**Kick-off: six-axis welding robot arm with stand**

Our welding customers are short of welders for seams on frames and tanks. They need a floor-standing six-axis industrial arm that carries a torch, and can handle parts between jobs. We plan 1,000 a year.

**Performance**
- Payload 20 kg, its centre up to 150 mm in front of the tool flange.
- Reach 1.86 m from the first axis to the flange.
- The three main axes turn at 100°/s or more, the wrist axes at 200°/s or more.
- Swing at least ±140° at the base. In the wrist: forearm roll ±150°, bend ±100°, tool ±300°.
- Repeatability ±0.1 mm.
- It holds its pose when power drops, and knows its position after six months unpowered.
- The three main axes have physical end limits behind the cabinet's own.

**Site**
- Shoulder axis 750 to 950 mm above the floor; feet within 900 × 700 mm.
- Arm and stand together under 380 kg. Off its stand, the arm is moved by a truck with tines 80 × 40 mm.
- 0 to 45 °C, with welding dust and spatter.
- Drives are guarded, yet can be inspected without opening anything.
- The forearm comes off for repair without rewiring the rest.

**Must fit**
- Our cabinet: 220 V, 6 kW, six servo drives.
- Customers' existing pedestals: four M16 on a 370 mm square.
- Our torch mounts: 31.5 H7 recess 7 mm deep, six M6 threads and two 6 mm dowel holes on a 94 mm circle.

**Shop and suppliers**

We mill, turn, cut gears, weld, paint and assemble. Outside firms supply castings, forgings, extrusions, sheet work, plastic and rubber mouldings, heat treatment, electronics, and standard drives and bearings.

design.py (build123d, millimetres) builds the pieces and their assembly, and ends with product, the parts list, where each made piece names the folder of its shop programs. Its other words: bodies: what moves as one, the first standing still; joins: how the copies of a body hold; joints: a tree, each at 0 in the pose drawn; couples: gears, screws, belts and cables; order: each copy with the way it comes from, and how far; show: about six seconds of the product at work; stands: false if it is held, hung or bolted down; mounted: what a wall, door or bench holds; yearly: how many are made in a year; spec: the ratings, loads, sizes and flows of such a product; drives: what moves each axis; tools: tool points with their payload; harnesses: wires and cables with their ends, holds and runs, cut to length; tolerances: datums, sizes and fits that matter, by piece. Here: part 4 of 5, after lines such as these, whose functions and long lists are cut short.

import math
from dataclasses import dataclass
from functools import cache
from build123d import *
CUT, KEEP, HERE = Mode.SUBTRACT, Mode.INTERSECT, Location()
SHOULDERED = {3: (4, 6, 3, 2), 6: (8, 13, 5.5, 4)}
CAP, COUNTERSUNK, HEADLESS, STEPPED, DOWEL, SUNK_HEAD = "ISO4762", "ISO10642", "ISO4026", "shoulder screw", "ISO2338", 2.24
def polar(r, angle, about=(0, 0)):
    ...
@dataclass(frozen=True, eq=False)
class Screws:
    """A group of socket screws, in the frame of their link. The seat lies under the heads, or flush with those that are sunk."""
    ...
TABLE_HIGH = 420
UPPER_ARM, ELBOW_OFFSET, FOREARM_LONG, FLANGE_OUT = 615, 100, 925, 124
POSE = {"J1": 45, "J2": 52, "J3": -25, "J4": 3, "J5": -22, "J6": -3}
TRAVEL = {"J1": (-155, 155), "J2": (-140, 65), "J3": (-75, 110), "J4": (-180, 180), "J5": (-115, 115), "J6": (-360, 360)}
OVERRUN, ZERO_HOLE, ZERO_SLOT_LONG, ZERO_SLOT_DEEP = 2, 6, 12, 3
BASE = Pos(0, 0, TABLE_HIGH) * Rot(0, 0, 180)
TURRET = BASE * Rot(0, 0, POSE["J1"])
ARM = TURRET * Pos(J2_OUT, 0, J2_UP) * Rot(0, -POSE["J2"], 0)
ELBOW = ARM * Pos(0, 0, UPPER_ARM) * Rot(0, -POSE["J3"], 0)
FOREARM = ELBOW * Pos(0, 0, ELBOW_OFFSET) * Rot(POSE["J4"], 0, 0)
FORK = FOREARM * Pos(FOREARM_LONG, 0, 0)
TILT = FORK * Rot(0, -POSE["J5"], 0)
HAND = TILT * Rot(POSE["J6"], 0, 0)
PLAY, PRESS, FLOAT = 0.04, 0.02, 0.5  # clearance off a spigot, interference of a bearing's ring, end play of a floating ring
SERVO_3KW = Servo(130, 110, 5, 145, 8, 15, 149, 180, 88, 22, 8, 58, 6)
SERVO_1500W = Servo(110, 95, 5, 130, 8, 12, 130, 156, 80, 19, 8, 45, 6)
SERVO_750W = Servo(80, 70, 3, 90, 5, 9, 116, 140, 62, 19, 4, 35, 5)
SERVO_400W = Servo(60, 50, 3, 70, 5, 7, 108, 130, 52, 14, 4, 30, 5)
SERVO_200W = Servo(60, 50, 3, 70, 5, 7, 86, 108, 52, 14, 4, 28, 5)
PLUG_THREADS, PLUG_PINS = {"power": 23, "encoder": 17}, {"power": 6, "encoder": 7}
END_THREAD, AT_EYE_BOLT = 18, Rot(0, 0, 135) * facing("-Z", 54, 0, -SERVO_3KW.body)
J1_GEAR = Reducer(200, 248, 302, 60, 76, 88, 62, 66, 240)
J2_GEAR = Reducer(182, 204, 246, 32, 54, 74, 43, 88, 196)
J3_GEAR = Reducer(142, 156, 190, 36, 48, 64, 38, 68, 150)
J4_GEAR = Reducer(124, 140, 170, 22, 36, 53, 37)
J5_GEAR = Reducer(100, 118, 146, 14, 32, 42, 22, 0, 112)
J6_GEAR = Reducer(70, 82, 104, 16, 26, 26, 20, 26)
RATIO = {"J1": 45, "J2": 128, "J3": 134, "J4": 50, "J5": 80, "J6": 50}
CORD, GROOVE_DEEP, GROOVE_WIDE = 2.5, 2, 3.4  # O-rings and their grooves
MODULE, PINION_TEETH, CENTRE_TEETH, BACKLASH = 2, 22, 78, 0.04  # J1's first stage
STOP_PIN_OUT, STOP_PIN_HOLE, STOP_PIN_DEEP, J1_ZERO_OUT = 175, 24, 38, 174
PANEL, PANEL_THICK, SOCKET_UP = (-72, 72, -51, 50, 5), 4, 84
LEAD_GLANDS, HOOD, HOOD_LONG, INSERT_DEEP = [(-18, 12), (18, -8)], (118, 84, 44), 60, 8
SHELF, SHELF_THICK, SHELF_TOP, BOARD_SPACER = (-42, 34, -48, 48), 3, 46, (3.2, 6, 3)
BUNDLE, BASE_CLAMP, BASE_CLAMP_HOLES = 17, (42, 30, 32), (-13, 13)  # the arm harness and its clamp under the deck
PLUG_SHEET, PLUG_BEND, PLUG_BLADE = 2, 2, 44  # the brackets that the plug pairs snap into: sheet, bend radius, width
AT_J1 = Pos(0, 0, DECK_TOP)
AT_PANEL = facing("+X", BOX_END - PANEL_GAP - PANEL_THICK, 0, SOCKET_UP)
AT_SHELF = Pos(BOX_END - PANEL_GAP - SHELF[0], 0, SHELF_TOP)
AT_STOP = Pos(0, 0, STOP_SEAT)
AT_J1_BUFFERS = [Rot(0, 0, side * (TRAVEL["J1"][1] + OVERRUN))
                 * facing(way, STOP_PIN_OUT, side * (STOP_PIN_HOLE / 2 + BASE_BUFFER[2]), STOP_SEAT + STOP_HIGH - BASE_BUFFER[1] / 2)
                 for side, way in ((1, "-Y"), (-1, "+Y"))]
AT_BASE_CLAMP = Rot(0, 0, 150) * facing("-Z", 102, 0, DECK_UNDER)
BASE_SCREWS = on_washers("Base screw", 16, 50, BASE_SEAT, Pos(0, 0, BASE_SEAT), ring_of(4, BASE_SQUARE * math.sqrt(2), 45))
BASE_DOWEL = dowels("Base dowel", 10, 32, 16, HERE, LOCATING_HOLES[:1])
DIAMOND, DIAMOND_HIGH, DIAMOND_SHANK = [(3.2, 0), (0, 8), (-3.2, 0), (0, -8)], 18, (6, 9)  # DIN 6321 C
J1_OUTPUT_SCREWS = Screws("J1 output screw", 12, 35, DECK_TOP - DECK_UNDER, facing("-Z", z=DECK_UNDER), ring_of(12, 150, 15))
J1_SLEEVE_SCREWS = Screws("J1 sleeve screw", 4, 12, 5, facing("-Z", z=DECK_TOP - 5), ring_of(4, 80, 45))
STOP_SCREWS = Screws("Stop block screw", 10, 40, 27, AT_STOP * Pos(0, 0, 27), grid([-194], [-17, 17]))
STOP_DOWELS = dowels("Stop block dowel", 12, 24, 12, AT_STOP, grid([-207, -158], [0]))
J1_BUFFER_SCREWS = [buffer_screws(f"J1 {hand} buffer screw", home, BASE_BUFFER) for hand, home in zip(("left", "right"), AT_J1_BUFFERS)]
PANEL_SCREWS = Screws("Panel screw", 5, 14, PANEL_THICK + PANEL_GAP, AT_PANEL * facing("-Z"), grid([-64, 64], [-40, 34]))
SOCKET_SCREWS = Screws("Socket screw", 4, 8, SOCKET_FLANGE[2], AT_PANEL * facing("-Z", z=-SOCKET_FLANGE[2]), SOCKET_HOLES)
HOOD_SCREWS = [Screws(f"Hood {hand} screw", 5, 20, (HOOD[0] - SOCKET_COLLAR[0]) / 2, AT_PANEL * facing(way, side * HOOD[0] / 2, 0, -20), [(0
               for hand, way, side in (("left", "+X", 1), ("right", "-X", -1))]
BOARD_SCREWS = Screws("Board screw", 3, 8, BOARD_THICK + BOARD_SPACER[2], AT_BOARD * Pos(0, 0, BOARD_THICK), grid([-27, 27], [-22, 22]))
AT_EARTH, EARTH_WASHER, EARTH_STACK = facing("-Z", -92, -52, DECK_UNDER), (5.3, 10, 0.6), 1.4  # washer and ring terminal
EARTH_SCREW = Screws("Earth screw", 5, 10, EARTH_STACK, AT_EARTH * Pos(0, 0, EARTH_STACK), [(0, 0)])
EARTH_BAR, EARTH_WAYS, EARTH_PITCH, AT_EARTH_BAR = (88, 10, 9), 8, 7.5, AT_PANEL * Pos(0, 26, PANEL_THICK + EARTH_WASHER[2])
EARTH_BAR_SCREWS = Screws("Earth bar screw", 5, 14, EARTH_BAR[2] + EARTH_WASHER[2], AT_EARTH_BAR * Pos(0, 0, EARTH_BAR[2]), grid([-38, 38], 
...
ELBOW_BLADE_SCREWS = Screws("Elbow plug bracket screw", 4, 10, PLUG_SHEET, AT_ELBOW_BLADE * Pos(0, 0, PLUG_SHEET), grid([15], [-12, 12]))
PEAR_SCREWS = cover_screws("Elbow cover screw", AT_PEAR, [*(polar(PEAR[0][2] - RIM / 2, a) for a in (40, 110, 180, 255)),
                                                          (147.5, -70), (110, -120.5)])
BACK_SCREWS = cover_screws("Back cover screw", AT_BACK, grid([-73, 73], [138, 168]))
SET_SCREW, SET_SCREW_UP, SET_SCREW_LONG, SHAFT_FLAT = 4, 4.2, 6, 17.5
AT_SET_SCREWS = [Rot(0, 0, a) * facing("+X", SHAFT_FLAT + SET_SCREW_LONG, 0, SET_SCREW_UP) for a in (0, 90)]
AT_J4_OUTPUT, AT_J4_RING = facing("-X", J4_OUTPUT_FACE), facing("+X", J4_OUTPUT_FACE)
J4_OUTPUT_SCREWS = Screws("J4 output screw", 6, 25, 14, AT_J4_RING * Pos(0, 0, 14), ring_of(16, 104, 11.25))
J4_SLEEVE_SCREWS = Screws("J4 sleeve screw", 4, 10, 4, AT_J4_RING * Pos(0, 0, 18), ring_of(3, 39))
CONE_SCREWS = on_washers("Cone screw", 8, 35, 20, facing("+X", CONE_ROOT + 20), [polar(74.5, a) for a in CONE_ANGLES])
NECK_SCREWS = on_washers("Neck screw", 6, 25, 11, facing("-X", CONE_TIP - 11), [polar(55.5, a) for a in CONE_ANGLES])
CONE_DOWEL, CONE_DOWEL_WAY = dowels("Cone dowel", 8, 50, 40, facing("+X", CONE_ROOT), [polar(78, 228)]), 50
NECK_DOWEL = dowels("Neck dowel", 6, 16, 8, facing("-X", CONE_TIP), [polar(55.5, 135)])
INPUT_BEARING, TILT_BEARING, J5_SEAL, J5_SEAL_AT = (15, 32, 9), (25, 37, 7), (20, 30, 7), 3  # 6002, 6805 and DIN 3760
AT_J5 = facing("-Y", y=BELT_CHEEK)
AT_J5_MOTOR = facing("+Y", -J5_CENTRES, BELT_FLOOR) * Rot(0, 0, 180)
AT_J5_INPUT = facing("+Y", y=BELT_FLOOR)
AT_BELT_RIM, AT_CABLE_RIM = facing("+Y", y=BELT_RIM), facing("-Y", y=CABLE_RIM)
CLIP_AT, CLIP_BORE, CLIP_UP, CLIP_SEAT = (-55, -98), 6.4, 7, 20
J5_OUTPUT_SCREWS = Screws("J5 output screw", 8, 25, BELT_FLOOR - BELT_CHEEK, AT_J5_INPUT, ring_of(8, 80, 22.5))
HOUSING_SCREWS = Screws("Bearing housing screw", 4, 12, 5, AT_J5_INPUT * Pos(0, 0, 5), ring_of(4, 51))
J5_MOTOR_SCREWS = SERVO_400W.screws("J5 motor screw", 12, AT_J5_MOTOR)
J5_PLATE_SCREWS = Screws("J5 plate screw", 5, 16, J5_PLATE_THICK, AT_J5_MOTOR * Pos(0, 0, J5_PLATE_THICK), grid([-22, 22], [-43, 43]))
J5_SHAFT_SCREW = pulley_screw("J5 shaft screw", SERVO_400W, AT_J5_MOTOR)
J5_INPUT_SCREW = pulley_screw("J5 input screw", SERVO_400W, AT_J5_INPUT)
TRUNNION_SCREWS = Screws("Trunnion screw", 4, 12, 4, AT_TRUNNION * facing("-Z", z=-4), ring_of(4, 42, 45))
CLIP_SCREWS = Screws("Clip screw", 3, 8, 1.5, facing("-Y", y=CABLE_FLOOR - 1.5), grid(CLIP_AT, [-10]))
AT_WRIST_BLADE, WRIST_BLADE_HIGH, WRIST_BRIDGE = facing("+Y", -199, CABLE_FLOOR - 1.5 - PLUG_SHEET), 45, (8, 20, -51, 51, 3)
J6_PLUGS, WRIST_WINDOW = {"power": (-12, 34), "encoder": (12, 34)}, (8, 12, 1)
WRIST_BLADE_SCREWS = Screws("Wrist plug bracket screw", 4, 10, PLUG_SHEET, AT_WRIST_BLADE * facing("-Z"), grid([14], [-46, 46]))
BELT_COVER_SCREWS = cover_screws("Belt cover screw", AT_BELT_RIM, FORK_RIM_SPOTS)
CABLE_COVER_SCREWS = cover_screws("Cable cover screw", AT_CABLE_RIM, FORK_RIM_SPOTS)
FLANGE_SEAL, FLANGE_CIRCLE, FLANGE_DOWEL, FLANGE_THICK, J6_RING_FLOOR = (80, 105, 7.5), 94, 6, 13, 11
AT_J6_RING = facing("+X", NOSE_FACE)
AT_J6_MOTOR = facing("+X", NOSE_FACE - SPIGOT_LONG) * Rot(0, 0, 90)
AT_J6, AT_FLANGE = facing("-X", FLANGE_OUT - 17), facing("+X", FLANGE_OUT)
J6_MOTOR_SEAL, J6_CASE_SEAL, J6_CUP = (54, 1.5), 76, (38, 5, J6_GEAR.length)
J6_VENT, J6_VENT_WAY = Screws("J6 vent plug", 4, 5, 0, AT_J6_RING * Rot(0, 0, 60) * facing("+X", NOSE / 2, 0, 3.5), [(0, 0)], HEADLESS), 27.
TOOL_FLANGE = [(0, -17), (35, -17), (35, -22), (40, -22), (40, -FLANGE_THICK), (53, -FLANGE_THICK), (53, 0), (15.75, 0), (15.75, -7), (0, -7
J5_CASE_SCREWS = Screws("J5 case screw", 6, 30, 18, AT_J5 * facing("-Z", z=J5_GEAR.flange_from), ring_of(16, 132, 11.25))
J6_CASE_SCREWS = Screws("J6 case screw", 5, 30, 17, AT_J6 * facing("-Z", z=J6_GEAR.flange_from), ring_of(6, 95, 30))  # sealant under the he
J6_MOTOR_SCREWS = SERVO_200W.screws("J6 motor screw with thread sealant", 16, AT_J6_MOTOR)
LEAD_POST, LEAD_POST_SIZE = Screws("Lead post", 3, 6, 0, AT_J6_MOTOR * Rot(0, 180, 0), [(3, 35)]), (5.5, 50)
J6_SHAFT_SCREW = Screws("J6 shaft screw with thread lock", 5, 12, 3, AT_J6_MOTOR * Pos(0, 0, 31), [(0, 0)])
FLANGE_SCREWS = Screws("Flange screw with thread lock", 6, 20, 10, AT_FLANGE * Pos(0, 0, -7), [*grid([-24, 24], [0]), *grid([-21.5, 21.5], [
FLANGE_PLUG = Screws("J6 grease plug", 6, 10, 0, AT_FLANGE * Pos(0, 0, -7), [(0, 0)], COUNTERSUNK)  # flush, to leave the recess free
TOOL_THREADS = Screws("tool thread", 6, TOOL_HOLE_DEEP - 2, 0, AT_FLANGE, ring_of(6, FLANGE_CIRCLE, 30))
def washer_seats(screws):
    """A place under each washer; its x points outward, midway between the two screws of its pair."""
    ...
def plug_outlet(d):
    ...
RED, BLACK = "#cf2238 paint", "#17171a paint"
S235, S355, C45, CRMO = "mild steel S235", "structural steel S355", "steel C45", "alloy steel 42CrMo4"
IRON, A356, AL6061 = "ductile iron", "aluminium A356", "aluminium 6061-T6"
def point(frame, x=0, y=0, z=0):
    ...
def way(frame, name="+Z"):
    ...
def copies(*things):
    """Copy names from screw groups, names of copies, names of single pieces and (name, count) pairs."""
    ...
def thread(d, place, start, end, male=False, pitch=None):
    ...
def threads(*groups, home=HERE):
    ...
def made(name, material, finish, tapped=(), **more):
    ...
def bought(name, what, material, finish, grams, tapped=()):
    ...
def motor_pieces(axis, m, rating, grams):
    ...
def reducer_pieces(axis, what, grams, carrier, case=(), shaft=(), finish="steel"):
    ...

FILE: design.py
def o_ring_pieces(axis, gear, **more):
    sizes = {"case": gear.case_seal, "face": gear.face_seal, **more}
    return {f"{axis} {where} O-ring": {"bought": f"ORING {d:g}x{CORD}", "material": "rubber NBR"} for where, d in sizes.items() if d}


def screw_piece(s):
    if s.kind == DOWEL:
        return {"bought": f"{DOWEL} {s.d}x{s.length}"}
    if s.kind == STEPPED:
        return bought(s.name, f"socket shoulder screw {SHOULDERED[s.d][0]}x{s.grip:g}, thread M{s.d}", "steel", "zinc steel", s.d ** 3 / 18,
                      [thread(s.d, HERE, -s.grip, -s.length, male=True)])[s.name]
    return {"bought": f"{s.kind} M{s.d}x{s.length}", "finish": "blackened steel" if s in (BASE_SCREWS, STOP_SCREWS, J1_DRAIN, J6_VENT) else "zinc steel"}


def seal_piece(axis, size, grams):
    return bought(f"{axis} lip seal", "radial shaft seal DIN 3760 {}x{}x{} NBR".format(*size), "rubber NBR", "black rubber", grams)

BODIES = {
    "base": ["Base", BASE_SCREWS, STOP_SCREWS, *J1_BUFFER_SCREWS, PANEL_SCREWS, SOCKET_SCREWS, *HOOD_SCREWS, BOARD_SCREWS,
             BASE_CLAMP_SCREWS, EARTH_SCREW, J1_OUTPUT_SCREWS, J1_SLEEVE_SCREWS, FLOOR_SCREWS, BASE_DOWEL, "Diamond pin", STOP_DOWELS,
             EARTH_BAR_SCREWS, J1_DRAIN],
    "turret": ["Turret", "J1 reducer case", "J1 case O-ring", J1_CASE_SCREWS, "Centre bearing outer ring", "J1 lip seal", "J1 grease nipple",
               "Stop pin", "J1 motor plate", J1_PLATE_SCREWS, "J1 motor", J1_MOTOR_SCREWS, "Cable entry", ENTRY_SCREWS,
               "Conduit gland-1", TURRET_GLAND_SCREWS, "J2 motor", J2_MOTOR_SCREWS, ("Eye bolt", 2), ("Power plug", 2), ("Encoder plug", 2),
               "J2 lip seal", "J2 reducer case", "J2 case O-ring", J2_CASE_SCREWS, J2_DRAIN, ("Buffer", 2),
               J2_FRONT_BUFFER_SCREWS, J2_REAR_BUFFER_SCREWS, J1_LEVEL, "J1 plate O-ring", "J1 motor O-ring", "Grommet-1",
               "Feed post", "Loop clip", "Feed clip", FEED_CLIP_SCREW],
    "upper arm": ["Upper arm", "J2 reducer carrier", "J2 face O-ring", ("Shoulder washer plate", 3), J2_OUTER_SCREWS, J2_INNER_SCREWS,
                  "J2 grease nipple", "J3 reducer carrier", "J3 face O-ring", ("Elbow washer plate", 3), J3_OUTER_SCREWS, J3_INNER_SCREWS,
                  "J3 grease nipple", ("Conduit clamp", 2), ("Clamp cap", 2), CLAMP_SCREWS, ("Elbow buffer", 2), *J3_BUFFER_SCREWS, RIM_PLUG],
    "elbow": ["Elbow housing", "J3 reducer case", "J3 case O-ring", J3_CASE_SCREWS, "J3 motor", J3_MOTOR_SCREWS, "Conduit gland-2",
              ELBOW_GLAND_SCREWS, "Harness bracket-1", ELBOW_BRACKET_SCREWS, "Elbow gasket", "Elbow cover", PEAR_SCREWS, "Back gasket",
              "Back cover", BACK_SCREWS, "J4 motor", J4_MOTOR_SCREWS, "J4 motor plate", J4_PLATE_SCREWS, "J4 belt", "J4 reducer case",
              J4_CASE_SCREWS, "J3 motor O-ring", J3_DRAIN, ELBOW_PLUG, J4_PLUG, J4_TENSION_SCREWS, "Grommet-2", "Elbow plug bracket",
              ELBOW_BLADE_SCREWS],
    "forearm": ["Forearm cone", "J4 reducer carrier", "J4 ring", J4_OUTPUT_SCREWS, "J4 sleeve", J4_SLEEVE_SCREWS, CONE_SCREWS, NECK_SCREWS,
                "Wrist fork", "J5 motor", J5_MOTOR_SCREWS, "J5 motor plate", J5_PLATE_SCREWS, "J5 belt", "Bearing housing", HOUSING_SCREWS,
                ("Input bearing outer ring", 2), "J5 reducer carrier", "J5 lip seal", J5_OUTPUT_SCREWS, "Trunnion", TRUNNION_SCREWS,
                "Tilt bearing inner ring", ("Lead clip", 2), CLIP_SCREWS, ("Fork gasket", 2), "Belt cover", BELT_COVER_SCREWS,
                "Cable cover", CABLE_COVER_SCREWS, CONE_DOWEL, NECK_DOWEL, "Zero hole cap", ("Cone washer", 8), ("Neck washer", 8),
                "Wrist plug bracket", WRIST_BLADE_SCREWS],
    "tilt body": ["Tilt body", "J5 reducer case", "J5 case O-ring", J5_CASE_SCREWS, "Tilt bearing outer ring", "J6 motor", J6_MOTOR_SCREWS,
                  "J6 ring", "J6 reducer case", J6_CASE_SCREWS, "J6 lip seal", "Lead post", "J6 motor O-ring", "J6 case O-ring", J6_VENT],
    "flange": ["Tool flange", "J6 reducer carrier", FLANGE_SCREWS, FLANGE_PLUG, "J6 face O-ring"],
    "J1 input": ["J1 reducer input", "Centre gear", CENTRE_GEAR_SCREWS, "Centre bearing inner ring"],
    "J1 rotor": ["J1 rotor", "J1 pinion", "Pinion washer", J1_SHAFT_SCREW],
    "J2 rotor": ["J2 rotor", "J2 reducer input", J2_SHAFT_SCREW],
    "J3 rotor": ["J3 rotor", "J3 reducer input", J3_SHAFT_SCREW],
    "J4 input": ["J4 reducer input", "J4 pulley", ("Set screw with thread lock", 2)],
    "J4 rotor": ["J4 rotor", "J4 motor pulley", "Pulley washer", J4_SHAFT_SCREW],
    "J5 input": ["J5 reducer input", "Input key", "J5 pulley-2", "Pulley disc-2", J5_INPUT_SCREW, ("Input bearing inner ring", 2)],
    "J5 rotor": ["J5 rotor", "J5 pulley-1", "Pulley disc-1", J5_SHAFT_SCREW],
    "J6 rotor": ["J6 rotor", "J6 reducer input", J6_SHAFT_SCREW],
}

# The frame has four module places: two for the phases, one for the brakes and one for the encoders.
CONTACTS = {"phases": 20, "brakes": 12, "signals": 36}
CONNECTOR = ("heavy-duty connector, size 16 B, modular frame with leading PE contact; a double module of {phases} contacts for 500 V 16 A, "
             "single modules of {brakes} for 10 A and of {signals} for 4 A").format(**CONTACTS)
PIECES = {
    **made("Table top", S235, BLACK, threads(BASE_SCREWS)),
    **made("Table leg", S235, BLACK),
    **made("Side rail", S235, BLACK),
    **made("Cross rail", S235, BLACK),
    **made("Stretcher", S235, BLACK),
    **made("Table foot", S235, BLACK),
    **made("Base", IRON, BLACK, threads(STOP_SCREWS, PANEL_SCREWS, BASE_CLAMP_SCREWS, EARTH_SCREW, FLOOR_SCREWS, J1_DRAIN)),
    **made("Turret", IRON, RED, threads(J1_PLATE_SCREWS, J2_CASE_SCREWS, J2_MOTOR_SCREWS, J2_FRONT_BUFFER_SCREWS, J2_REAR_BUFFER_SCREWS,
                                        TURRET_GLAND_SCREWS, ENTRY_SCREWS, FEED_POST, J1_NIPPLE, J1_LEVEL, J2_DRAIN)),
    **made("Upper arm", IRON, RED, threads(J2_NIPPLE, J3_NIPPLE, *J3_BUFFER_SCREWS, RIM_PLUG)),
    **made("Elbow housing", A356, RED, threads(J3_CASE_SCREWS, J3_MOTOR_SCREWS, J4_CASE_SCREWS, J4_PLATE_SCREWS, ELBOW_GLAND_SCREWS,
                                               ELBOW_BRACKET_SCREWS, ELBOW_BLADE_SCREWS, PEAR_SCREWS, BACK_SCREWS, J3_DRAIN, ELBOW_PLUG, J4_PLUG),
           inside="aluminium"),
    **made("Forearm cone", A356, RED),
    **made("Wrist fork", A356, RED, threads(HOUSING_SCREWS, J5_PLATE_SCREWS, TRUNNION_SCREWS, CLIP_SCREWS, BELT_COVER_SCREWS, CABLE_COVER_SCREWS)
           + threads(WRIST_BLADE_SCREWS) + threads(NECK_SCREWS, home=Pos(FOREARM_LONG, 0, 0))),
    **made("Tilt body", A356, RED, threads(J5_CASE_SCREWS, J6_CASE_SCREWS)),
    **made("Socket panel", S235, BLACK, threads(SOCKET_SCREWS, EARTH_BAR_SCREWS, home=AT_PANEL)),
    **made("Board shelf", S235, BLACK, threads(BOARD_SCREWS, home=AT_SHELF * Pos(0, 0, -SHELF_THICK))),
    **made("Panel gasket", "rubber NBR", "black rubber"),
    **made("Floor plate", S235, "zinc steel"),
    **made("Battery board", "FR4", "green plastic"),
    **made("Harness bracket", S355, "zinc steel"),
    **made("Elbow plug bracket", S235, "blackened steel"),
    **made("Wrist plug bracket", S235, "blackened steel"),
    **made("Conduit clamp", AL6061, "aluminium"),
    **made("Clamp cap", AL6061, "aluminium", [thread(CLAMP_SCREWS.d, Pos(x, 0, 0), 0, CLAMP[2] / 2) for x in CLAMP_HOLES]),
    **made("Stop block", C45, "blackened steel", threads(*J1_BUFFER_SCREWS, home=AT_STOP)),
    **made("Stop pin", CRMO, "blackened steel"),
    **made("Buffer", "rubber NBR", "#c9bd62 plastic"),
    "Elbow buffer": {"folder": "buffer", "material": "rubber NBR", "finish": "#cf2238 plastic"},
    **made("Base buffer", "rubber NBR", "black rubber"),
    **made("J1 sleeve", C45, "blackened steel"),
    # The teeth are hobbed last, in bar that is sold quenched and tempered, so no quench distorts them; their flanks see 600 MPa at J1's peak torque.
    **made("Centre gear", CRMO, "steel"),
    **made("J1 pinion", CRMO, "steel"),
    **made("J1 motor plate", C45, "blackened steel", threads(J1_MOTOR_SCREWS, home=AT_J1_PLATE)),
    **made("Shoulder washer plate", C45, "blackened steel"),
    **made("Elbow washer plate", C45, "blackened steel"),
    **made("J4 motor plate", S235, "zinc steel", threads(J4_MOTOR_SCREWS, J4_TENSION_SCREWS, home=AT_J4_PLATE)),
    **made("J4 motor pulley", AL6061, "aluminium"),
    **made("J4 pulley", AL6061, "aluminium", [thread(SET_SCREW, home, 0.5, -5.5) for home in AT_SET_SCREWS]),
    **made("Pulley disc", S355, "zinc steel"),
    **made("Pulley washer", S355, "zinc steel"),
    **made("J4 ring", C45, "blackened steel", threads(CONE_SCREWS, J4_SLEEVE_SCREWS, home=AT_J4_RING)),
    **made("J4 sleeve", "acetal (POM)", "white plastic"),
    **made("J5 motor plate", S235, "blackened steel", threads(J5_MOTOR_SCREWS, home=AT_J5_MOTOR)),
    **made("J5 pulley", AL6061, "aluminium"),
    **made("Bearing housing", C45, "zinc steel"),
    **made("Trunnion", C45, "zinc steel"),
    **made("J6 ring", C45, "blackened steel", threads(J6_MOTOR_SCREWS, LEAD_POST, J6_VENT, home=AT_J6_RING)),
    **made("Tool flange", C45, "nickel", threads(FLANGE_PLUG, TOOL_THREADS, home=AT_FLANGE)),
    **{k: v for name in ("Elbow cover", "Back cover", "Belt cover", "Cable cover") for k, v in made(name, "PC", "clear").items()},
    **{k: v for name in ("Elbow gasket", "Back gasket", "Fork gasket") for k, v in made(name, "foam", "#dcdcdc plastic").items()},  # closed cells

    **motor_pieces("J1", SERVO_3KW, "3 kW 9.5 N m 3000 rpm, brake 24 V 16 N m", (7000, 2800)),
    **motor_pieces("J2", SERVO_3KW, "3 kW 9.5 N m 3000 rpm, brake 24 V 16 N m", (7000, 2800)),
    **motor_pieces("J3", SERVO_1500W, "1.5 kW 4.8 N m 3000 rpm, brake 24 V 8 N m", (4000, 1600)),
    **motor_pieces("J4", SERVO_750W, "750 W 2.4 N m 3000 rpm, brake 24 V 3.2 N m", (2200, 800)),
    **motor_pieces("J5", SERVO_400W, "400 W 1.27 N m 3000 rpm, brake 24 V 1.5 N m", (1200, 400)),
    **motor_pieces("J6", SERVO_200W, "200 W 0.64 N m 3000 rpm, brake 24 V 1.5 N m", (900, 300)),
    **reducer_pieces("J1", "hollow RV cycloidal reducer 45:1, 1180 N m, with angular contact output bearings", (10500, 14500, 1200),
                     threads(J1_OUTPUT_SCREWS, J1_SLEEVE_SCREWS, home=AT_J1), threads(J1_CASE_SCREWS, home=AT_J1),
                     threads(CENTRE_GEAR_SCREWS, home=AT_J1), "stainless steel"),
    **reducer_pieces("J2", "RV cycloidal reducer 128:1, 1225 N m, with angular contact output bearings", (5500, 9500, 500),
                     threads(J2_OUTER_SCREWS, J2_INNER_SCREWS, home=AT_J2_OUTPUT), finish="blackened steel"),
    **reducer_pieces("J3", "RV cycloidal reducer 134:1, 600 N m, with angular contact output bearings", (2200, 5200, 300),
                     threads(J3_OUTER_SCREWS, J3_INNER_SCREWS, home=AT_J3_OUTPUT), finish="blackened steel"),
    **reducer_pieces("J4", "hollow strain wave reducer size 40, 50:1, sealed, with cross roller bearing", (2050, 2900, 450),
                     threads(J4_OUTPUT_SCREWS, home=AT_J4_OUTPUT)),
    **reducer_pieces("J5", "RV cycloidal reducer 80:1, 167 N m, greased for life, with angular contact output bearings", (1500, 1900, 130),
                     threads(J5_OUTPUT_SCREWS, home=AT_J5), shaft=[thread(5, HERE, SERVO_400W.tip, SERVO_400W.tip - END_THREAD)],
                     finish="dark grey paint"),
    **reducer_pieces("J6", "flat strain wave reducer size 25, 50:1, with cross roller bearing", (480, 480, 150), threads(FLANGE_SCREWS, home=AT_J6)),
    **o_ring_pieces("J1", J1_GEAR, plate=J1_PLATE_SEAL, motor=SERVO_3KW.pilot, drain=J1_PORT_SEAL), **o_ring_pieces("J2", J2_GEAR),
    **o_ring_pieces("J3", J3_GEAR, motor=SERVO_1500W.pilot), **o_ring_pieces("J5", J5_GEAR), **o_ring_pieces("J6", J6_GEAR, case=J6_CASE_SEAL),
    "J6 motor O-ring": {"bought": "ORING {}x{}".format(*J6_MOTOR_SEAL), "material": "rubber NBR"},
    **seal_piece("J1", SLEEVE_SEAL, 20), **seal_piece("J2", J2_SEAL, 14), **seal_piece("J5", J5_SEAL, 5), **seal_piece("J6", FLANGE_SEAL, 40),
    **bought("Centre bearing inner ring", "ball bearing 6816-2RS 80x100x10", "steel", "steel", 50),
    **bought("Centre bearing outer ring", "ball bearing 6816-2RS 80x100x10", "steel", "steel", 105),
    **{f"{where} bearing {ring} ring": {"bought": f"BEARING {size}"} for where, size in (("Input", 6002), ("Tilt", 6805)) for ring in ("inner", "outer")},
    **bought("J4 belt", "toothed belt HTD 255-5M-15", "rubber CR", "black rubber", 16),
    **bought("J5 belt", "toothed belt HTD 470-5M-15", "rubber CR", "black rubber", 29),
    **{k: v for where in ("Earth", "Earth bar")
       for k, v in bought(f"{where} lock washer", "serrated lock washer DIN 6798 A 5.3", "steel", "zinc steel", 0.3).items()},
    **bought("Earth bar", f"earth terminal bar, {EARTH_WAYS} screw terminals to 6 mm2", "brass", "nickel", 60),
    **{f"{where} washer": {"bought": f"ISO7089 M{screws.d}", "finish": "zinc steel"}
       for where, screws in (("Base", BASE_SCREWS), ("Cone", CONE_SCREWS), ("Neck", NECK_SCREWS))},
    **bought("Input key", "parallel key DIN 6885 A 5x5x20", "steel", "steel", 4),
    **bought("Pinion washer", "hardened shaft end washer {}x{}x{}".format(*PINION_WASHER), "steel", "steel", 23),
    **bought("Board spacer", "spacer sleeve {}x{}x{}".format(*BOARD_SPACER), "brass", "nickel", 0.5),
    **bought("Eye bolt", "eye bolt DIN 580 M6", "steel", "zinc steel", 22, [thread(6, HERE, 0, -9, male=True)]),
    **{k: v for axis in ("J1", "J2", "J3") for k, v in bought(f"{axis} grease nipple", "grease nipple DIN 71412 A M6", "steel", "zinc steel", 4,
                                                              [thread(6, HERE, 0, -6, male=True)]).items()},
    **bought("Floor anchor", "wedge anchor M12 with nut and washer", "steel", "zinc steel", 60),
    **bought("Conduit gland", "flanged gland for 29 mm corrugated conduit", "PA6", "black plastic", 35),
    **bought("Grommet", "slit strain relief grommet {}x{}x{}".format(*GROMMET), "rubber NBR", "black rubber", 16),
    **bought("Feed clip", f"nylon twin clip for two conduits of {FEED_CLIP_BORE} mm", "PA6", "black plastic", 3),
    **bought("Loop clip", f"nylon P-clip for conduit of {LOOP_CLIP_BORE} mm", "PA6", "black plastic", 3),
    **bought("Feed post", f"hexagon spacer bolt M6x{FEED_POST_SIZE[1]} with thread lock", "steel", "blackened steel", 66,
             [thread(6, HERE, 0, -FEED_POST.length, male=True), *threads(FEED_CLIP_SCREW, home=FEED_POST.places()[0])]),
    **bought("Lead clip", f"nylon P-clip {CLIP_BORE} mm", "PA6", "black plastic", 1),
    **bought("Lead post", f"hexagon spacer bolt M3x{LEAD_POST_SIZE[1]} with thread lock", "steel", "zinc steel", 10,
             [thread(3, HERE, 0, -LEAD_POST.length, male=True)]),
    **bought("Harness clamp", f"pipe clamp DIN 3015, {BUNDLE} mm, with rubber insert and cover plate", "PA6", "black plastic", 55),
    **bought("Cable entry", f"split cable entry IP54 with gasket and strain relief grommet, {BUNDLE} mm", "PA6", "black plastic", 45),
    **bought("Diamond pin", f"hardened and ground diamond locating pin DIN 6321 C {BASE_DOWEL.d}x{DIAMOND_HIGH}", "steel", "steel", 8),
    **bought("Zero hole cap", f"push-in sealing cap for a {ZERO_HOLE} mm hole", "LDPE", "white plastic", 0.3),
    **{k: v for plug, d in PLUG_THREADS.items()
       for k, v in bought(f"{plug.title()} plug", f"angled servo connector M{d} with coupling nut, {PLUG_PINS[plug]} pins"
                          + ", conduit adapter" * (plug == "power"),
                          "aluminium", BLACK, 3 * d, [thread(d, HERE, -10, 0, pitch=1)]).items()},
    **bought("Base socket", f"bulkhead socket of a {CONNECTOR}", "aluminium", BLACK, 260, threads(*HOOD_SCREWS, home=AT_PANEL)),
    **bought("Cabinet plug", f"screw-locked hood with two glands of a {CONNECTOR}", "aluminium", BLACK, 380),
    "Set screw with thread lock": {"bought": f"{HEADLESS} M{SET_SCREW}x{SET_SCREW_LONG}"},
    **{s.name: screw_piece(s) for things in BODIES.values() for s in things if isinstance(s, Screws)},
}


def gauged(*seats):
    """Seats (place, height, diameter) that are measured on the machine and held to H7."""
    return {"features": [{"at": point(place, z=z), "d": d, "size": "H7"} for place, z, d in seats]}


def case_seat(home, gear):
    return home, gear.flange_to + 6, gear.case


TOLERANCES = {
    "Base": gauged((AT_J1, 2, J1_GEAR.output)),
    "J1 motor plate": {"features": [{"at": point(HERE, z=-J1_PLATE_SPIGOT / 2), "d": PEDESTAL_PILOT - PLAY, "size": "h7"}]},
    "Turret": gauged(case_seat(AT_J1, J1_GEAR), case_seat(AT_J2, J2_GEAR), (AT_J1_PLATE, -2, PEDESTAL_PILOT), (AT_J2_MOTOR, 3, SERVO_3KW.pilot),
                     (HERE, GEAR_ROOM_TOP + 5, CENTRE_BEARING[1]), (Pos(STOP_PIN_OUT, 0), FOOT_UNDER + 10, STOP_PIN_HOLE)),
    "Upper arm": gauged((AT_J2_OUTPUT, 2, J2_GEAR.output), (AT_J3_OUTPUT, 2, J3_GEAR.output)),
    "Elbow housing": gauged(case_seat(AT_J3, J3_GEAR), case_seat(AT_J4, J4_GEAR), (AT_J3_MOTOR, 4, SERVO_1500W.pilot)),
    "Tilt body": gauged(case_seat(AT_J5, J5_GEAR)),
    "Tool flange": gauged((HERE, -3.5, 2 * TOOL_FLANGE[7][0])),  # the torch's recess
}

# ---------------------------------------------------------------- joints and drives


def hinge(name, on, moves, frame, axis="+Z"):
    joint = {"name": name, "type": "hinge", "on": on, "moves": moves, "at": point(frame), "axis": way(frame, axis)}
    return {**joint, "range": [end - POSE[name] for end in TRAVEL[name]]} if name in TRAVEL else joint


JOINTS = [
    hinge("J1", "base", "turret", TURRET * AT_J1 * Pos(0, 0, J1_GEAR.length / 2)),
    hinge("J2", "turret", "upper arm", TURRET * AT_J2 * Pos(0, 0, J2_GEAR.length / 2), "-Z"),
    hinge("J3", "upper arm", "elbow", ELBOW * AT_J3 * Pos(0, 0, J3_GEAR.length / 2), "-Z"),
    hinge("J4", "elbow", "forearm", ELBOW * AT_J4 * Pos(0, 0, J4_GEAR.length / 2), "-Z"),
    hinge("J5", "forearm", "tilt body", FORK, "-Y"),
    hinge("J6", "tilt body", "flange", TILT * AT_J6 * Pos(0, 0, J6_GEAR.length / 2), "-Z"),
    hinge("J1 input", "turret", "J1 input", TURRET * AT_CENTRE_GEAR),
    hinge("J1 rotor", "turret", "J1 rotor", TURRET * AT_J1_MOTOR, "-Z"),
    hinge("J2 rotor", "turret", "J2 rotor", TURRET * AT_J2_MOTOR),
    hinge("J3 rotor", "elbow", "J3 rotor", ELBOW * AT_J3_MOTOR),
    hinge("J4 input", "elbow", "J4 input", ELBOW * AT_J4_PULLEY, "-Z"),
    hinge("J4 rotor", "elbow", "J4 rotor", ELBOW * AT_J4_MOTOR),
    hinge("J5 input", "forearm", "J5 input", FORK * AT_J5_INPUT, "-Z"),
    hinge("J5 rotor", "forearm", "J5 rotor", FORK * AT_J5_MOTOR, "-Z"),
    hinge("J6 rotor", "tilt body", "J6 rotor", TILT * AT_J6_MOTOR),
]


def through_reducer(axis, shaft, sense, other="carrier"):
    return {"follows": f"{axis} {shaft}", "drive": axis, "ratio": sense * RATIO[axis], "unit": True,
            "between": copies(f"{axis} reducer input", f"{axis} reducer {other}")}


COUPLES = [
    through_reducer("J1", "input", -1), through_reducer("J2", "rotor", 1), through_reducer("J3", "rotor", -1),
    through_reducer("J4", "input", -1), through_reducer("J5", "input", -1, "case"), through_reducer("J6", "rotor", -1),
    {"follows": "J1 rotor", "drive": "J1 input", "ratio": -CENTRE_TEETH / PINION_TEETH, "between": copies("J1 pinion", "Centre gear")},
    {"follows": "J4 rotor", "drive": "J4 input", "between": copies("J4 motor pulley", "J4 pulley"), "belt": "J4 belt-1"},
    {"follows": "J5 rotor", "drive": "J5 input", "between": copies(("J5 pulley", 2)), "belt": "J5 belt-1"},
]
# Rated and peak torque at the joint in N m, and degrees a second. Neither torque passes what the reducer bears, or what the motor
# (three times rated at its peak) gives through it: 85% through an RV, 75% through a strain wave gear.
# J5 and J6 reach their speeds at 3,200 and 3,125 rpm, a little over rated and well under their motors' limit of 5,000.
# With 20 kg at full reach the cabinet takes 0.65 s to bring J1 to J3 to speed: with the load's centre 150 mm from the flange,
# the moment on J4's cross roller bearing (size 40) is then 680 of its 850 N m. A stop on the brakes stays far under its static limit of 5,400.
RATINGS = {"J1": (1000, 2500, 110), "J2": (1030, 2750, 140), "J3": (540, 1350, 134), "J4": (76, 216, 273), "J5": (80, 230, 240), "J6": (24, 70, 375)}

WELDS = [(f"Table leg-{k}", other) for k, others in {
    1: ("Side rail-1", "Cross rail-1", "Stretcher-1"), 2: ("Side rail-2", "Cross rail-1", "Stretcher-3"),
    3: ("Side rail-1", "Cross rail-2", "Stretcher-1", "Stretcher-2"), 4: ("Side rail-2", "Cross rail-2", "Stretcher-2", "Stretcher-3"),
}.items() for other in (*others, "Table top-1", f"Table foot-{k}")] + [("Board shelf-1", "Socket panel-1")]  # MIG fillets
PRESS_FITS = [("Stop pin", "Turret"), ("Centre bearing inner ring", "Centre gear"), ("Tilt bearing outer ring", "Tilt body"),
              ("J1 lip seal", "Turret"), ("J2 lip seal", "Turret"), ("J5 lip seal", "J5 reducer carrier"), ("J6 lip seal", "J6 ring"),
              ("Input bearing outer ring-1", "Bearing housing"), ("Input bearing outer ring-2", "Bearing housing"), ("Zero hole cap", "Wrist fork"),
              *[(pin, host) for pins, host in ((BASE_DOWEL, "Table top"), (STOP_DOWELS, "Base"), (CONE_DOWEL, "J4 ring"), (NECK_DOWEL, "Wrist fork"))
                for pin in pins.copies], ("Diamond pin", "Table top")]

# ---------------------------------------------------------------- order of assembly


def first(*things):
    return {"put": copies(*things)}


def put(frame, side, travel, *things):
    return {"put": copies(*things), "from": way(frame, side), "travel": travel}


def screw_in(link, *groups):
    return [put(link * screws.seat, "+Z", screws.length + 2, screws) for screws in groups]


def looped_on(name):
    # An O-ring is stretched over its spigot, and the limp J4 belt is hung on its pulley through the empty back opening
    return {"put": copies(name), "in_place": "threaded"}


def group(name, *steps):
    return {"group": name, "steps": list(steps)}


def reducer(axis):
    return f"{axis} reducer case", f"{axis} reducer carrier"


def bearing(name, k=1):
    return f"{name} bearing inner ring-{k}", f"{name} bearing outer ring-{k}"


def into_pockets(screws, name, lift):
    """Washers or screws go into the cone's pockets from the side, a pair at a time."""
    return [{"put": [f"{name}-{2 * k + 1}", f"{name}-{2 * k + 2}"],
             "path": [[lift * v for v in way(FOREARM * place)], [60 * v for v in way(FOREARM * place, "+X")]]}
            for k, place in enumerate(washer_seats(screws)[::2])]


def covered(link, home, seal, lid, screws):
    return [put(link * home, "+Z", 40, seal), put(link * home, "+Z", 40, lid), *screw_in(link, screws)]


# The arm is built on an open stand, which leaves the base's underside free; it is shut and set on its table last.
ORDER = [
    first("Base"), *screw_in(BASE, STOP_DOWELS), put(BASE, "+Z", 20, "Stop block"),
    *[put(BASE * home, "+Z", 20, f"Base buffer-{k + 1}") for k, home in enumerate(AT_J1_BUFFERS)], *screw_in(BASE, STOP_SCREWS, *J1_BUFFER_SCREWS),
    group("J1 reducer", first(*reducer("J1"), "J1 reducer input"), looped_on("J1 case O-ring"), put(BASE, "-Z", 10, "J1 face O-ring"),
          put(BASE, "+Z", 20, "Centre gear"), *screw_in(TURRET, CENTRE_GEAR_SCREWS), put(BASE, "+Z", 20, *bearing("Centre")),
          put(BASE, "-Z", 145, "J1 sleeve"), *screw_in(BASE, J1_SLEEVE_SCREWS)),
    put(BASE, "+Z", 15, "J1 drain O-ring"), put(BASE, "+Z", 30, "@J1 reducer"), *screw_in(BASE, J1_OUTPUT_SCREWS, J1_DRAIN),
    put(BASE, "-Z", 130, "Harness clamp"), *screw_in(BASE, BASE_CLAMP_SCREWS),

    group("turret", first("Turret"), put(TURRET, "-Z", 90, "J1 lip seal", "Stop pin"), put(TURRET, "+Y", 30, "J2 lip seal"),
          put(TURRET, "+X", 30, "Buffer-1"), put(TURRET * AT_J2_REAR_BUFFER, "+Z", 30, "Buffer-2"), put(TURRET, "-Y", 30, "Grommet-1"),
          put(TURRET, "-Y", 30, "Conduit gland-1"), put(TURRET, "+Z", 80, "Cable entry"),
          *screw_in(TURRET, J2_FRONT_BUFFER_SCREWS, J2_REAR_BUFFER_SCREWS, TURRET_GLAND_SCREWS),
          *screw_in(TURRET, ENTRY_SCREWS, J1_NIPPLE, J1_LEVEL, J2_DRAIN, FEED_POST),
          put(TURRET, "+Z", 40, "Loop clip"), put(TURRET, "+Z", 20, "Feed clip"), *screw_in(TURRET, FEED_CLIP_SCREW)),
    put(TURRET, "+Z", 120, "@turret"), *screw_in(TURRET, J1_CASE_SCREWS),
    group("J1 plate", first("J1 motor plate"), put(TURRET, "-Z", 10, "J1 plate O-ring"), put(TURRET, "+Z", 10, "J1 motor O-ring")),
    put(TURRET, "+Z", 70, "@J1 plate"), *screw_in(TURRET, J1_PLATE_SCREWS),
    group("J1 drive", first("J1 motor", "J1 rotor"), put(TURRET, "-Z", 60, "J1 pinion"), put(TURRET, "-Z", 20, "Pinion washer"),
          *screw_in(TURRET, J1_SHAFT_SCREW), put(TURRET, "+Z", 35, "Eye bolt-1")),
    put(TURRET, "+Z", 90, "@J1 drive"), *screw_in(TURRET, J1_MOTOR_SCREWS),
    group("J2 reducer", first(*reducer("J2")), looped_on("J2 case O-ring"), put(TURRET, "-Y", 10, "J2 face O-ring")),
    put(TURRET, "-Y", 100, "@J2 reducer"), *screw_in(TURRET, J2_CASE_SCREWS),
    group("J2 drive", first("J2 motor", "J2 rotor"), put(TURRET, "-Y", 60, "J2 reducer input"), *screw_in(TURRET, J2_SHAFT_SCREW),
          put(TURRET, "+Y", 35, "Eye bolt-2")),
    put(TURRET, "+Y", 100, "@J2 drive"), *screw_in(TURRET, J2_MOTOR_SCREWS),
    *[put(TURRET * home, "+Z", 14, f"{plug.title()} plug-{k + 1}") for plug, homes in AT_PLUGS.items() for k, home in enumerate(homes)],

    # The clamps' screws are only started here, and tightened when the conduit has been drawn in
    group("upper arm", first("Upper arm"),
          *[{"put": [f"{half}-{k}"], "path": [[55 * v for v in way(ARM, side)], [80 * v for v in way(ARM, "-Y")]]}
            for k, side in ((1, "-Z"), (2, "+Z")) for half in ("Conduit clamp", "Clamp cap")],
          *[put(ARM * home, "+Z", 30, f"Elbow buffer-{k + 1}") for k, home in enumerate(AT_J3_BUFFERS)],
          *screw_in(ARM, CLAMP_SCREWS, J2_NIPPLE, J3_NIPPLE, *J3_BUFFER_SCREWS, RIM_PLUG)),
    put(ARM, "-Y", 50, "@upper arm"), put(ARM, "-Y", 110, ("Shoulder washer plate", 3)), *screw_in(ARM, J2_INNER_SCREWS, J2_OUTER_SCREWS),

    group("J3 reducer", first(*reducer("J3")), looped_on("J3 case O-ring"), put(ELBOW, "-Y", 10, "J3 face O-ring")),
    group("J3 drive", first("J3 motor", "J3 rotor"), put(ELBOW, "-Y", 50, "J3 reducer input"), *screw_in(ELBOW, J3_SHAFT_SCREW),
          put(ELBOW, "-Y", 80, "J3 motor O-ring")),
    group("J4 reducer", first(*reducer("J4"), "J4 reducer input"), put(ELBOW, "-X", 35, "J4 pulley"),
          *[put(ELBOW * AT_J4_PULLEY * home, "+Z", 12, f"Set screw with thread lock-{k + 1}") for k, home in enumerate(AT_SET_SCREWS)]),
    group("J4 drive", first("J4 motor", "J4 rotor"), put(ELBOW, "+X", 45, "J4 motor plate"), *screw_in(ELBOW, J4_MOTOR_SCREWS),
          put(ELBOW, "+X", 40, "J4 motor pulley"), put(ELBOW, "+X", 10, "Pulley washer"), *screw_in(ELBOW, J4_SHAFT_SCREW)),
    group("elbow", first("Elbow housing"), put(ELBOW, "-Y", 70, "@J3 reducer"), *screw_in(ELBOW, J3_CASE_SCREWS),
          put(ELBOW, "+Y", 150, "Harness bracket-1"), *screw_in(ELBOW, ELBOW_BRACKET_SCREWS),
          put(ELBOW, "+Y", 230, "@J3 drive"), *screw_in(ELBOW, J3_MOTOR_SCREWS),
          {"put": ["Elbow plug bracket-1"], "path": [[far * v for v in way(ELBOW, side)] for side, far in (("+Y", 10), ("-Z", 15), ("+Y", 150))]},
          *screw_in(ELBOW, ELBOW_BLADE_SCREWS),
          put(ELBOW, "+X", 70, "@J4 reducer"), *screw_in(ELBOW, J4_CASE_SCREWS),
          looped_on("J4 belt"), put(ELBOW, "-X", 175, "@J4 drive"), *screw_in(ELBOW, J4_TENSION_SCREWS), put(ELBOW, "-X", 160, J4_PLATE_SCREWS),
          put(ELBOW, "-Y", 25, "Grommet-2"), put(ELBOW, "-Y", 20, "Conduit gland-2"),
          *screw_in(ELBOW, ELBOW_GLAND_SCREWS, J3_DRAIN, ELBOW_PLUG, J4_PLUG)),
    put(ARM, "+Y", 60, "@elbow"), put(ARM, "-Y", 80, ("Elbow washer plate", 3)), *screw_in(ARM, J3_INNER_SCREWS, J3_OUTER_SCREWS),
    group("J4 ring", first("J4 ring"), *screw_in(FOREARM, CONE_DOWEL)),
    put(FOREARM, "+X", 45, "@J4 ring"), *screw_in(FOREARM, J4_OUTPUT_SCREWS),
    put(FOREARM, "+X", 135, "J4 sleeve"), *screw_in(FOREARM, J4_SLEEVE_SCREWS),
    put(FOREARM, "+X", 20, "Forearm cone"), *into_pockets(CONE_SCREWS, "Cone washer", 1), *screw_in(FOREARM, CONE_SCREWS),

    group("J6 reducer", first(*reducer("J6")), put(TILT, "-X", 10, "J6 case O-ring"), put(TILT, "+X", 10, "J6 face O-ring")),
    group("J6 drive", first("J6 ring"), *screw_in(TILT, LEAD_POST, J6_VENT), put(TILT, "-X", 60, "J6 motor O-ring"),
          put(TILT, "-X", 85, "J6 motor", "J6 rotor"), *screw_in(TILT, J6_MOTOR_SCREWS),
          put(TILT, "+X", 60, "J6 reducer input"), *screw_in(TILT, J6_SHAFT_SCREW), put(TILT, "+X", 50, "@J6 reducer")),
    group("J5 reducer", first(*reducer("J5")), looped_on("J5 case O-ring"), put(TILT, "+Y", 15, "J5 lip seal")),
    group("tilt body", first("Tilt body"), put(TILT, "-Y", 15, *bearing("Tilt")), put(TILT, "+X", 120, "@J6 drive"),
          *screw_in(TILT, J6_CASE_SCREWS), put(TILT, "+X", 25, "J6 lip seal"), put(TILT, "+X", 25, "Tool flange"),
          *screw_in(HAND, FLANGE_SCREWS, FLANGE_PLUG), put(TILT, "+Y", 20, "@J5 reducer"), *screw_in(TILT, J5_CASE_SCREWS)),
    group("J5 input", first("Bearing housing"), put(FORK, "-Y", 25, *bearing("Input", 2)), put(FORK, "-Y", 15, *bearing("Input", 1)),
          put(FORK, "-Y", 50, "J5 reducer input"), put(FORK, "+X", 30, "Input key")),
    group("J5 drive", first("J5 motor", "J5 rotor"), put(FORK, "+Y", 40, "J5 motor plate"), *screw_in(FORK, J5_MOTOR_SCREWS)),
    group("wrist", first("Wrist fork"), *screw_in(FOREARM, NECK_DOWEL), put(FORK, "+X", 160, "@tilt body"), put(FORK, "-Y", 30, "Trunnion"),
          put(FORK, "+Y", 80, "@J5 input"), *screw_in(FORK, TRUNNION_SCREWS, HOUSING_SCREWS, J5_OUTPUT_SCREWS),
          put(FORK, "+Y", 160, "@J5 drive"), put(FORK, "+Y", 35, ("J5 pulley", 2)), put(FORK, "+Y", 25, "J5 belt"),
          put(FORK, "+Y", 10, ("Pulley disc", 2)), *screw_in(FORK, J5_SHAFT_SCREW, J5_INPUT_SCREW, J5_PLATE_SCREWS),
          put(FORK, "-Y", 15, ("Lead clip", 2)), put(FORK, "-Y", 60, "Wrist plug bracket"), *screw_in(FORK, WRIST_BLADE_SCREWS, CLIP_SCREWS)),
    put(FOREARM, "+X", 20, "@wrist"),
    *into_pockets(NECK_SCREWS, "Neck washer", 1), *into_pockets(NECK_SCREWS, NECK_SCREWS.name, NECK_SCREWS.length + 1),

    put(BASE, "-Z", 130, "Earth lock washer"), put(BASE, "-Z", 130, EARTH_SCREW),
    group("panel", first("Socket panel"), put(BASE, "+X", 10, "Board shelf"), put(BASE, "+X", 85, "Panel gasket"),
          put(BASE, "+Z", 10, ("Board spacer", 4)), put(BASE, "+Z", 20, "Battery board"),
          put(BASE, "-X", 20, "Base socket"), *screw_in(BASE, BOARD_SCREWS, SOCKET_SCREWS),
          put(BASE, "+X", 10, ("Earth bar lock washer", 2)), put(BASE, "+X", 20, "Earth bar"), *screw_in(BASE, EARTH_BAR_SCREWS)),
    put(BASE, "-X", 85, "@panel"), *screw_in(BASE, PANEL_SCREWS),
    put(BASE, "-Z", 30, "Floor plate"), *screw_in(BASE, FLOOR_SCREWS),
    group("table", first("Table top"), put(BASE, "-Z", 40, ("Table leg", 4)),
          put(BASE, "-Z", 400, ("Side rail", 2)), put(BASE, "-Z", 400, ("Cross rail", 2)), put(BASE, "-Z", 200, ("Stretcher", 3)),
          put(BASE, "-Z", 30, ("Table foot", 4)), put(BASE, "+Z", 50, ("Floor anchor", 8)),
          *screw_in(BASE, BASE_DOWEL), put(BASE, "+Z", 20, "Diamond pin")),
    put(BASE, "-Z", 50, "@table"), put(BASE, "+Z", 20, ("Base washer", 4)), *screw_in(BASE, BASE_SCREWS),
    put(BASE, "-X", 35, "Cabinet plug"), *screw_in(BASE, *HOOD_SCREWS),
    put(FORK, "-Y", 15, "Zero hole cap"),
    *covered(ELBOW, AT_PEAR, "Elbow gasket", "Elbow cover", PEAR_SCREWS),
    *covered(ELBOW, AT_BACK, "Back gasket", "Back cover", BACK_SCREWS),
    *covered(FORK, AT_BELT_RIM, "Fork gasket-1", "Belt cover", BELT_COVER_SCREWS),
    *covered(FORK, AT_CABLE_RIM, "Fork gasket-2", "Cable cover", CABLE_COVER_SCREWS),
]

# ---------------------------------------------------------------- wiring
# The cabinet, a product of its own, takes 220 V and holds the main switch, the fuses, the stop circuit and six servo drivers
# on one 310 V link. Each driver feeds its motor (U, V, W, PE) and lifts its spring-applied brake with 24 V, over fine-stranded wire
# of torsion grade. Each encoder has one screened cable for 5 V, RS-485 and the cells; its screen has its own pin in every plug,
# and joins the encoder lead's screen in the hood. A stop takes the torque off and drops the brakes.
# Earth comes in on the connector's frames, which mate first and bond hood and housing. From there it goes to the bar on the panel,
# and on to the base and to each motor.

# Motor wire, its amps, the brake's amps, power plug, encoder plug
FEEDS = {"J1": ("AWG14", 12, 0.9), "J2": ("AWG14", 12, 0.9),
         "J3": ("AWG18", 6, 0.7, "Mini-Fit 2x3", "Nano-Fit 2x4"), "J4": ("AWG20", 3.5, 0.5, "Micro-Fit 2x3", "Nano-Fit 2x4"),
         "J5": ("AWG22", 2.5, 0.3, "Micro-Fit 2x3", "Nano-Fit 2x4"), "J6": ("AWG22", 1.6, 0.3, "Micro-Fit 2x3", "Nano-Fit 2x4")}
# J5 and J6 share two plug pairs behind the elbow cover: parted, they free the forearm, and the J4 belt slips off over them.
WRIST_AXES = ("J5", "J6")


def pins_of(plug, before=0, count=PLUG_PINS["power"]):
    return [f"{plug}.{before + pin + 1}" for pin in range(count)]


def motor_wires(axis, starts, ends):
    """The single wires of an axis, between two rows of pins."""
    size, amps, brake, *_ = FEEDS[axis]
    rows = [(f"{axis} U", size, "red", amps), (f"{axis} V", size, "white", amps), (f"{axis} W", size, "black", amps), ("PE", size, "green-yellow", 0),
            (f"{axis} BRAKE+", "AWG22", "orange", brake), (f"{axis} BRAKE-", "AWG22", "grey", brake)]
    return [[net, start, end, f"{gauge} PTFE flex {colour}", current] for (net, gauge, colour, current), start, end in zip(rows, starts, ends)]


def encoder_cores(axis):
    return [(f"{axis} 5V", "red", 0.12), (f"{axis} 0V", "black", 0.12), (f"{axis} SD+", "green", 0.02), (f"{axis} SD-", "yellow", 0.02),
            (f"{axis} SCREEN", "grey", 0), (f"BAT{axis[1]}+", "brown", 0.001), ("BAT-", "blue", 0.001)]


def encoder_cable(axis, start, end):
    """Three pairs and the screen's drain wire."""
    return {"kind": "3x2x0.14 screened twisted pair robot cable", "d": 4, "from": start[0], "to": end[0],
            "cores": [[net, str(start[1] + pin), str(end[1] + pin), colour, amps] for pin, (net, colour, amps) in enumerate(encoder_cores(axis), 1)]}


def elbow_pins(axis, plug):
    return WRIST_AXES.index(axis) * PLUG_PINS[plug]


def far_end(axis, plug):
    """Where the arm harness ends for that plug of a motor."""
    return (f"forearm {plug}", elbow_pins(axis, plug)) if axis in WRIST_AXES else (f"{axis} {plug}", 0)


def arm_wires():
    """The encoder cables' jackets end behind the panel; their cores go on to the socket and to the board."""
    brakes, signals = CONTACTS["phases"], CONTACTS["phases"] + CONTACTS["brakes"]
    sense = pins_of("socket", signals + 5 * len(FEEDS), 2)
    wires = [["PE", "frame earth.1", f"earth bar.{EARTH_WAYS}", "AWG12 PTFE flex green-yellow"],
             ["PE", f"earth bar.{EARTH_WAYS - 1}", "earth.1", "AWG14 PTFE flex green-yellow"],
             ["SENSE", sense[0], "monitor.1", "AWG26 PTFE violet", 0.001], ["BAT-", sense[1], "monitor.2", "AWG26 PTFE blue", 0.001]]
    for k, axis in enumerate(FEEDS):
        starts = pins_of("socket", 3 * k, 3) + pins_of("earth bar", k, 1) + pins_of("socket", brakes + 2 * k, 2)
        wires += motor_wires(axis, starts, pins_of(*far_end(axis, "power")))
        sources = pins_of("socket", signals + 5 * k, 5) + pins_of("cell", 2 * k, 2)
        wires += [[net, source, f"jackets.{PLUG_PINS['encoder'] * k + pin}", f"AWG26 PTFE flex {colour}", amps]
                  for pin, (source, (net, colour, amps)) in enumerate(zip(sources, encoder_cores(axis)), 1)]
    return wires


def turret_ends():
    return {f"J{k + 1} {plug}": {"on": f"J{k + 1} motor-1", "drawn": f"{plug.title()} plug-{k + 1}", "by": f"M{d} {PLUG_PINS[plug]}",
                                 "keyed": "numbered sleeve", "at": point(TURRET * home, *plug_outlet(d)), "out": way(TURRET * home, "+X")}
            for plug, d in PLUG_THREADS.items() for k, home in enumerate(AT_PLUGS[plug])}


def motor_ends(axis, m, frame):
    return {f"{axis} {plug}": {"on": f"{axis} motor-1", "by": kind, "at": point(frame, *mouth), "out": way(frame, "+X"), "row": way(frame, "+Y"),
                               "keyed": "numbered sleeve"} for plug, kind, mouth in zip(PLUG_THREADS, FEEDS[axis][3:], m.sockets)}


def j6_leads():
    """J6's motor comes with its leads, which leave its terminal blocks sideways."""
    frame = TILT * AT_J6_MOTOR
    return {f"J6 {plug}": {"on": "J6 motor-1", "by": "lead", "at": point(frame, x - 4, y, z), "out": way(frame, "+Y"), "row": way(frame)}
            for plug, (x, _, z), y in zip(PLUG_THREADS, SERVO_200W.sockets, (10, 8))}


def pair_end(frame, spot, body, kind, side, mate):
    """One half of a plug pair, in a window of a bracket's blade."""
    return {"by": kind, "at": point(frame, PLUG_SHEET / 2, *spot), "out": way(frame, side), "row": way(frame), "body": body, "mates": mate,
            "fitted_in_place": True, "keyed": "numbered sleeve"}


def inline_end(plug, side, mate):
    return {"on": "Wrist plug bracket-1", **pair_end(FORK * AT_WRIST_BLADE, J6_PLUGS[plug], "forearm", FEEDS["J6"][3 if plug == "power" else 4], side, mate)}


def elbow_end(plug, side, mate):
    kind = "Micro-Fit 2x6" if plug == "power" else "Nano-Fit 2x7"
    return {"on": "Elbow plug bracket-1", **pair_end(ELBOW * AT_ELBOW_BLADE, ELBOW_PLUGS[plug], "elbow", kind, side, mate)}


def hold(frame, at, along, **how):
    return {**how, "at": point(frame, *at), "along": way(frame, along)}


def run(start, length, end, *legs, cover=None):
    """Each leg is a frame and the points in it along which the fitter leads the bundle."""
    return {"via": [start, length, *[point(frame, *at) for frame, *spots in legs for at in spots], end], **({"cover": cover} if cover else {})}


def cabinet_lead(name, kind, d, amps, gland, length):
    # The lead runs on for some metres to the cabinet; here it ends where it meets the floor
    side, up = gland[0], SOCKET_UP + gland[1]
    return {"name": name,
            "ends": {"hood": {"on": "Cabinet plug-1", "by": "lead", "at": point(BASE * AT_PANEL, *gland, -HOOD_LONG), "out": way(BASE, "-X")},
                     "cabinet": {"by": "open", "at": point(BASE, -700, side, d / 2 + 1 - TABLE_HIGH), "out": way(BASE, "+X")}},
            "runs": [run("hood", length, "cabinet", (BASE, (-430, side, up - 50), (-490, side, -160), (-550, side, -360)))],
            "cables": [{"kind": kind, "d": d, "from": "hood", "to": "cabinet", "amps": amps}]}


HARNESSES = [{
    "name": "Arm harness", "after": CONE_SCREWS.copies[-1],
    "ends": {"socket": {"on": "Cabinet plug-1", "drawn": "Base socket-1", "by": f"heavy-duty {sum(CONTACTS.values())}", "amps": 16, "mm2": 2.5,
                        "fitted_in_place": True, "at": point(BASE * AT_PANEL, z=INSERT_DEEP), "out": way(BASE, "+X")},
             "cell": {"board": "Battery board-1", "ref": "J1"}, "monitor": {"board": "Battery board-1", "ref": "J2"},
             "jackets": {"by": "strip", "at": point(BASE, -196, 0, SOCKET_UP), "along": way(BASE, "+X")},
             "frame earth": {"on": "Base socket-1", "by": "ferrule", "at": point(BASE * AT_PANEL, *FRAME_TERMINAL), "out": way(BASE, "+X")},
             "earth bar": {"on": "Earth bar-1", "by": "ferrule", "at": point(BASE * AT_EARTH_BAR, z=EARTH_BAR[2]), "out": way(BASE, "+X"),
                           "row": way(BASE, "+Y"), "pitch": EARTH_PITCH},
             "earth": {"on": "Earth screw-1", "by": "ring M5", "at": point(BASE * AT_EARTH, z=EARTH_WASHER[2]),
                       "out": way(BASE, "+Y"), "row": way(BASE, "-Z")},
             **turret_ends(), **motor_ends("J3", SERVO_1500W, ELBOW * AT_J3_MOTOR), **motor_ends("J4", SERVO_750W, ELBOW * AT_J4_MOTOR),
             **{f"forearm {plug}": elbow_end(plug, "-X", f"Forearm harness.{plug}") for plug in ELBOW_PLUGS}},
    "holds": {"panel fork": hold(BASE, (-208, 0, SOCKET_UP), "+X"), "base fork": hold(BASE * AT_BASE_CLAMP, (0, -30, BASE_CLAMP[2] / 2), "+Y"),
              "base clamp": hold(BASE * AT_BASE_CLAMP, (0, 0, BASE_CLAMP[2] / 2), "+Y", by="Harness clamp-1"),
              "cable entry": hold(TURRET * AT_ENTRY, (0, 0, ENTRY[2] / 2), "+Z", by="Cable entry-1"),
              # A moulded shrink boot on the cable entry shuts the breakout and grips the three conduits that leave it.
              "turret fork": hold(TURRET * AT_ENTRY, (0, 0, ENTRY[2] + 14), "+Z", body="turret"),
              **{f"{axis} clip": hold(TURRET * AT_FEED_CLIP, (x, 0, z), "+Y", by="Feed clip-1") for axis, (x, z) in FEED_CLIP_EYES.items()},
              "loop clip": hold(TURRET * AT_LOOP_CLIP, (LOOP_CLIP_EYE[0], 0, LOOP_CLIP_EYE[1]), "+Y", by="Loop clip-1"),
              "conduit end": hold(TURRET * AT_TURRET_GLAND, (0, 0, -GROMMET_SEAT - 6), "+Z", body="turret"),
              "turret grommet": hold(TURRET * AT_TURRET_GLAND, (0, 0, -GROMMET_SEAT / 2), "+Z", by="Grommet-1"),
              "turret gland": hold(TURRET * AT_TURRET_GLAND, (0, 0, GLAND_LONG / 2), "+Z", by="Conduit gland-1"),
              "lower clamp": hold(ARM * AT_CLAMPS[0], (0, 0, CLAMP[2] / 2), "-Y", by="Conduit clamp-1"),
              "upper clamp": hold(ARM * AT_CLAMPS[1], (0, 0, CLAMP[2] / 2), "-Y", by="Conduit clamp-2"),
              "elbow gland": hold(ELBOW * AT_ELBOW_GLAND, (0, 0, GLAND_LONG / 2), "-Z", by="Conduit gland-2"),
              "elbow grommet": hold(ELBOW * AT_ELBOW_GLAND, (0, 0, -GROMMET_SEAT / 2), "-Z", by="Grommet-2"),
              "elbow fork": hold(ELBOW, (18, -32, 86), "+Y", body="elbow"),
              **{f"{axis} tie": hold(ELBOW * AT_ELBOW_BLADE, (-3.6, u, v), "+Z", tie="Elbow plug bracket-1") for axis, (u, v) in BLADE_TIES.items()},
              **{f"{axis} fork": hold(ELBOW * AT_ELBOW_BLADE, (-3.6, u, v + 10), "+Z", body="elbow") for axis, (u, v) in BLADE_TIES.items()}},

    "runs": [run("socket", 42, "panel fork"), run("cell", 45, "panel fork"), run("monitor", 38, "panel fork"), run("panel fork", 12, "jackets"),
             run("frame earth", 53, "panel fork"), run("earth bar", 44, "panel fork"),
             # A turn of slack lets the panel be drawn out 80 mm, to change the cells or the board.
             run("jackets", 235, "base fork", (BASE, (-166, 12, 76), (-160, 22, 46), (-148, -10, 36), (-126, -30, 62), (-112, -10, 92)), cover="braid"),
             run("earth", 75, "base fork"), run("base fork", 30, "base clamp", cover="braid"),
             # A loop round the axis in the drum winds and unwinds like a clock spring, and takes J1's travel.
             run("base clamp", 870, "cable entry",
                 (BASE, *[(*polar(r, angle), z) for r, angle, z in ((104, 100, 90), (106, 55, 76), (106, 10, 62), (104, -35, 50), (98, -80, 42),
                                                                     (86, -125, 38), (66, -170, 40), (30, -205, 62), (0, 0, 135), (0, 0, 220))]), cover="braid"),
             run("cable entry", 22.5, "turret fork", cover="shrink"),
             run("turret fork", 107, "J1 clip", (TURRET, (2, 6, 365)), cover="conduit 8"),
             run("J1 clip", 195, "J1 power", (TURRET, (-25, 88, 378), (-62, 108, 352), (-88, 106, 356)), cover="conduit 8"),
             run("turret fork", 106, "J2 clip", (TURRET, (16, 6, 362)), cover="conduit 8"),
             run("J2 clip", 215, "J2 power", (TURRET, (22, 84, 378), (28, 108, 340), (56, 115, 322)), cover="conduit 8"),
             run("turret fork", 215, "J1 encoder", (TURRET, (0, 20, 415)), cover="sleeve"),
             run("turret fork", 270, "J2 encoder", (TURRET, (24, 40, 362), (45, 125, 350), (90, 147, 335)), cover="sleeve"),
             run("turret fork", 84, "loop clip", cover="conduit 16"),
             run("loop clip", 224, "conduit end", (TURRET, (-22, 69, 332), (-23, 36, 292), (-23, -40, 290)), cover="conduit 16"),
             run("conduit end", 13, "turret grommet", cover="sleeve"), run("turret grommet", 23, "turret gland", cover="sleeve"),
             run("turret gland", 505, "lower clamp", (TURRET, (-18, -190, 270), (60, -250, 265), (145, -245, 345)),
                 (ARM, (0, -200, 65)), cover="conduit 22"),
             run("lower clamp", 395, "upper clamp", cover="conduit 22"),
             run("upper clamp", 425, "elbow gland", (ARM, (0, -210, 585)), (ELBOW, (18, -268, 65), (36, -205, 158)), cover="conduit 22"),
             run("elbow gland", 23, "elbow grommet", cover="sleeve"),
             run("elbow grommet", 115, "elbow fork", (ELBOW, (33, -58, 146), (20, -50, 112)), cover="sleeve"),
             run("elbow fork", 55, "forearm power"), run("elbow fork", 52, "forearm encoder"),
             run("elbow fork", 80, "J3 tie", (ELBOW, (34, 2, 68)), cover="sleeve"), run("elbow fork", 83, "J4 tie", (ELBOW, (30, 2, 106)), cover="sleeve"),
             *[run(f"{axis} tie", 10, f"{axis} fork", cover="sleeve") for axis in BLADE_TIES],
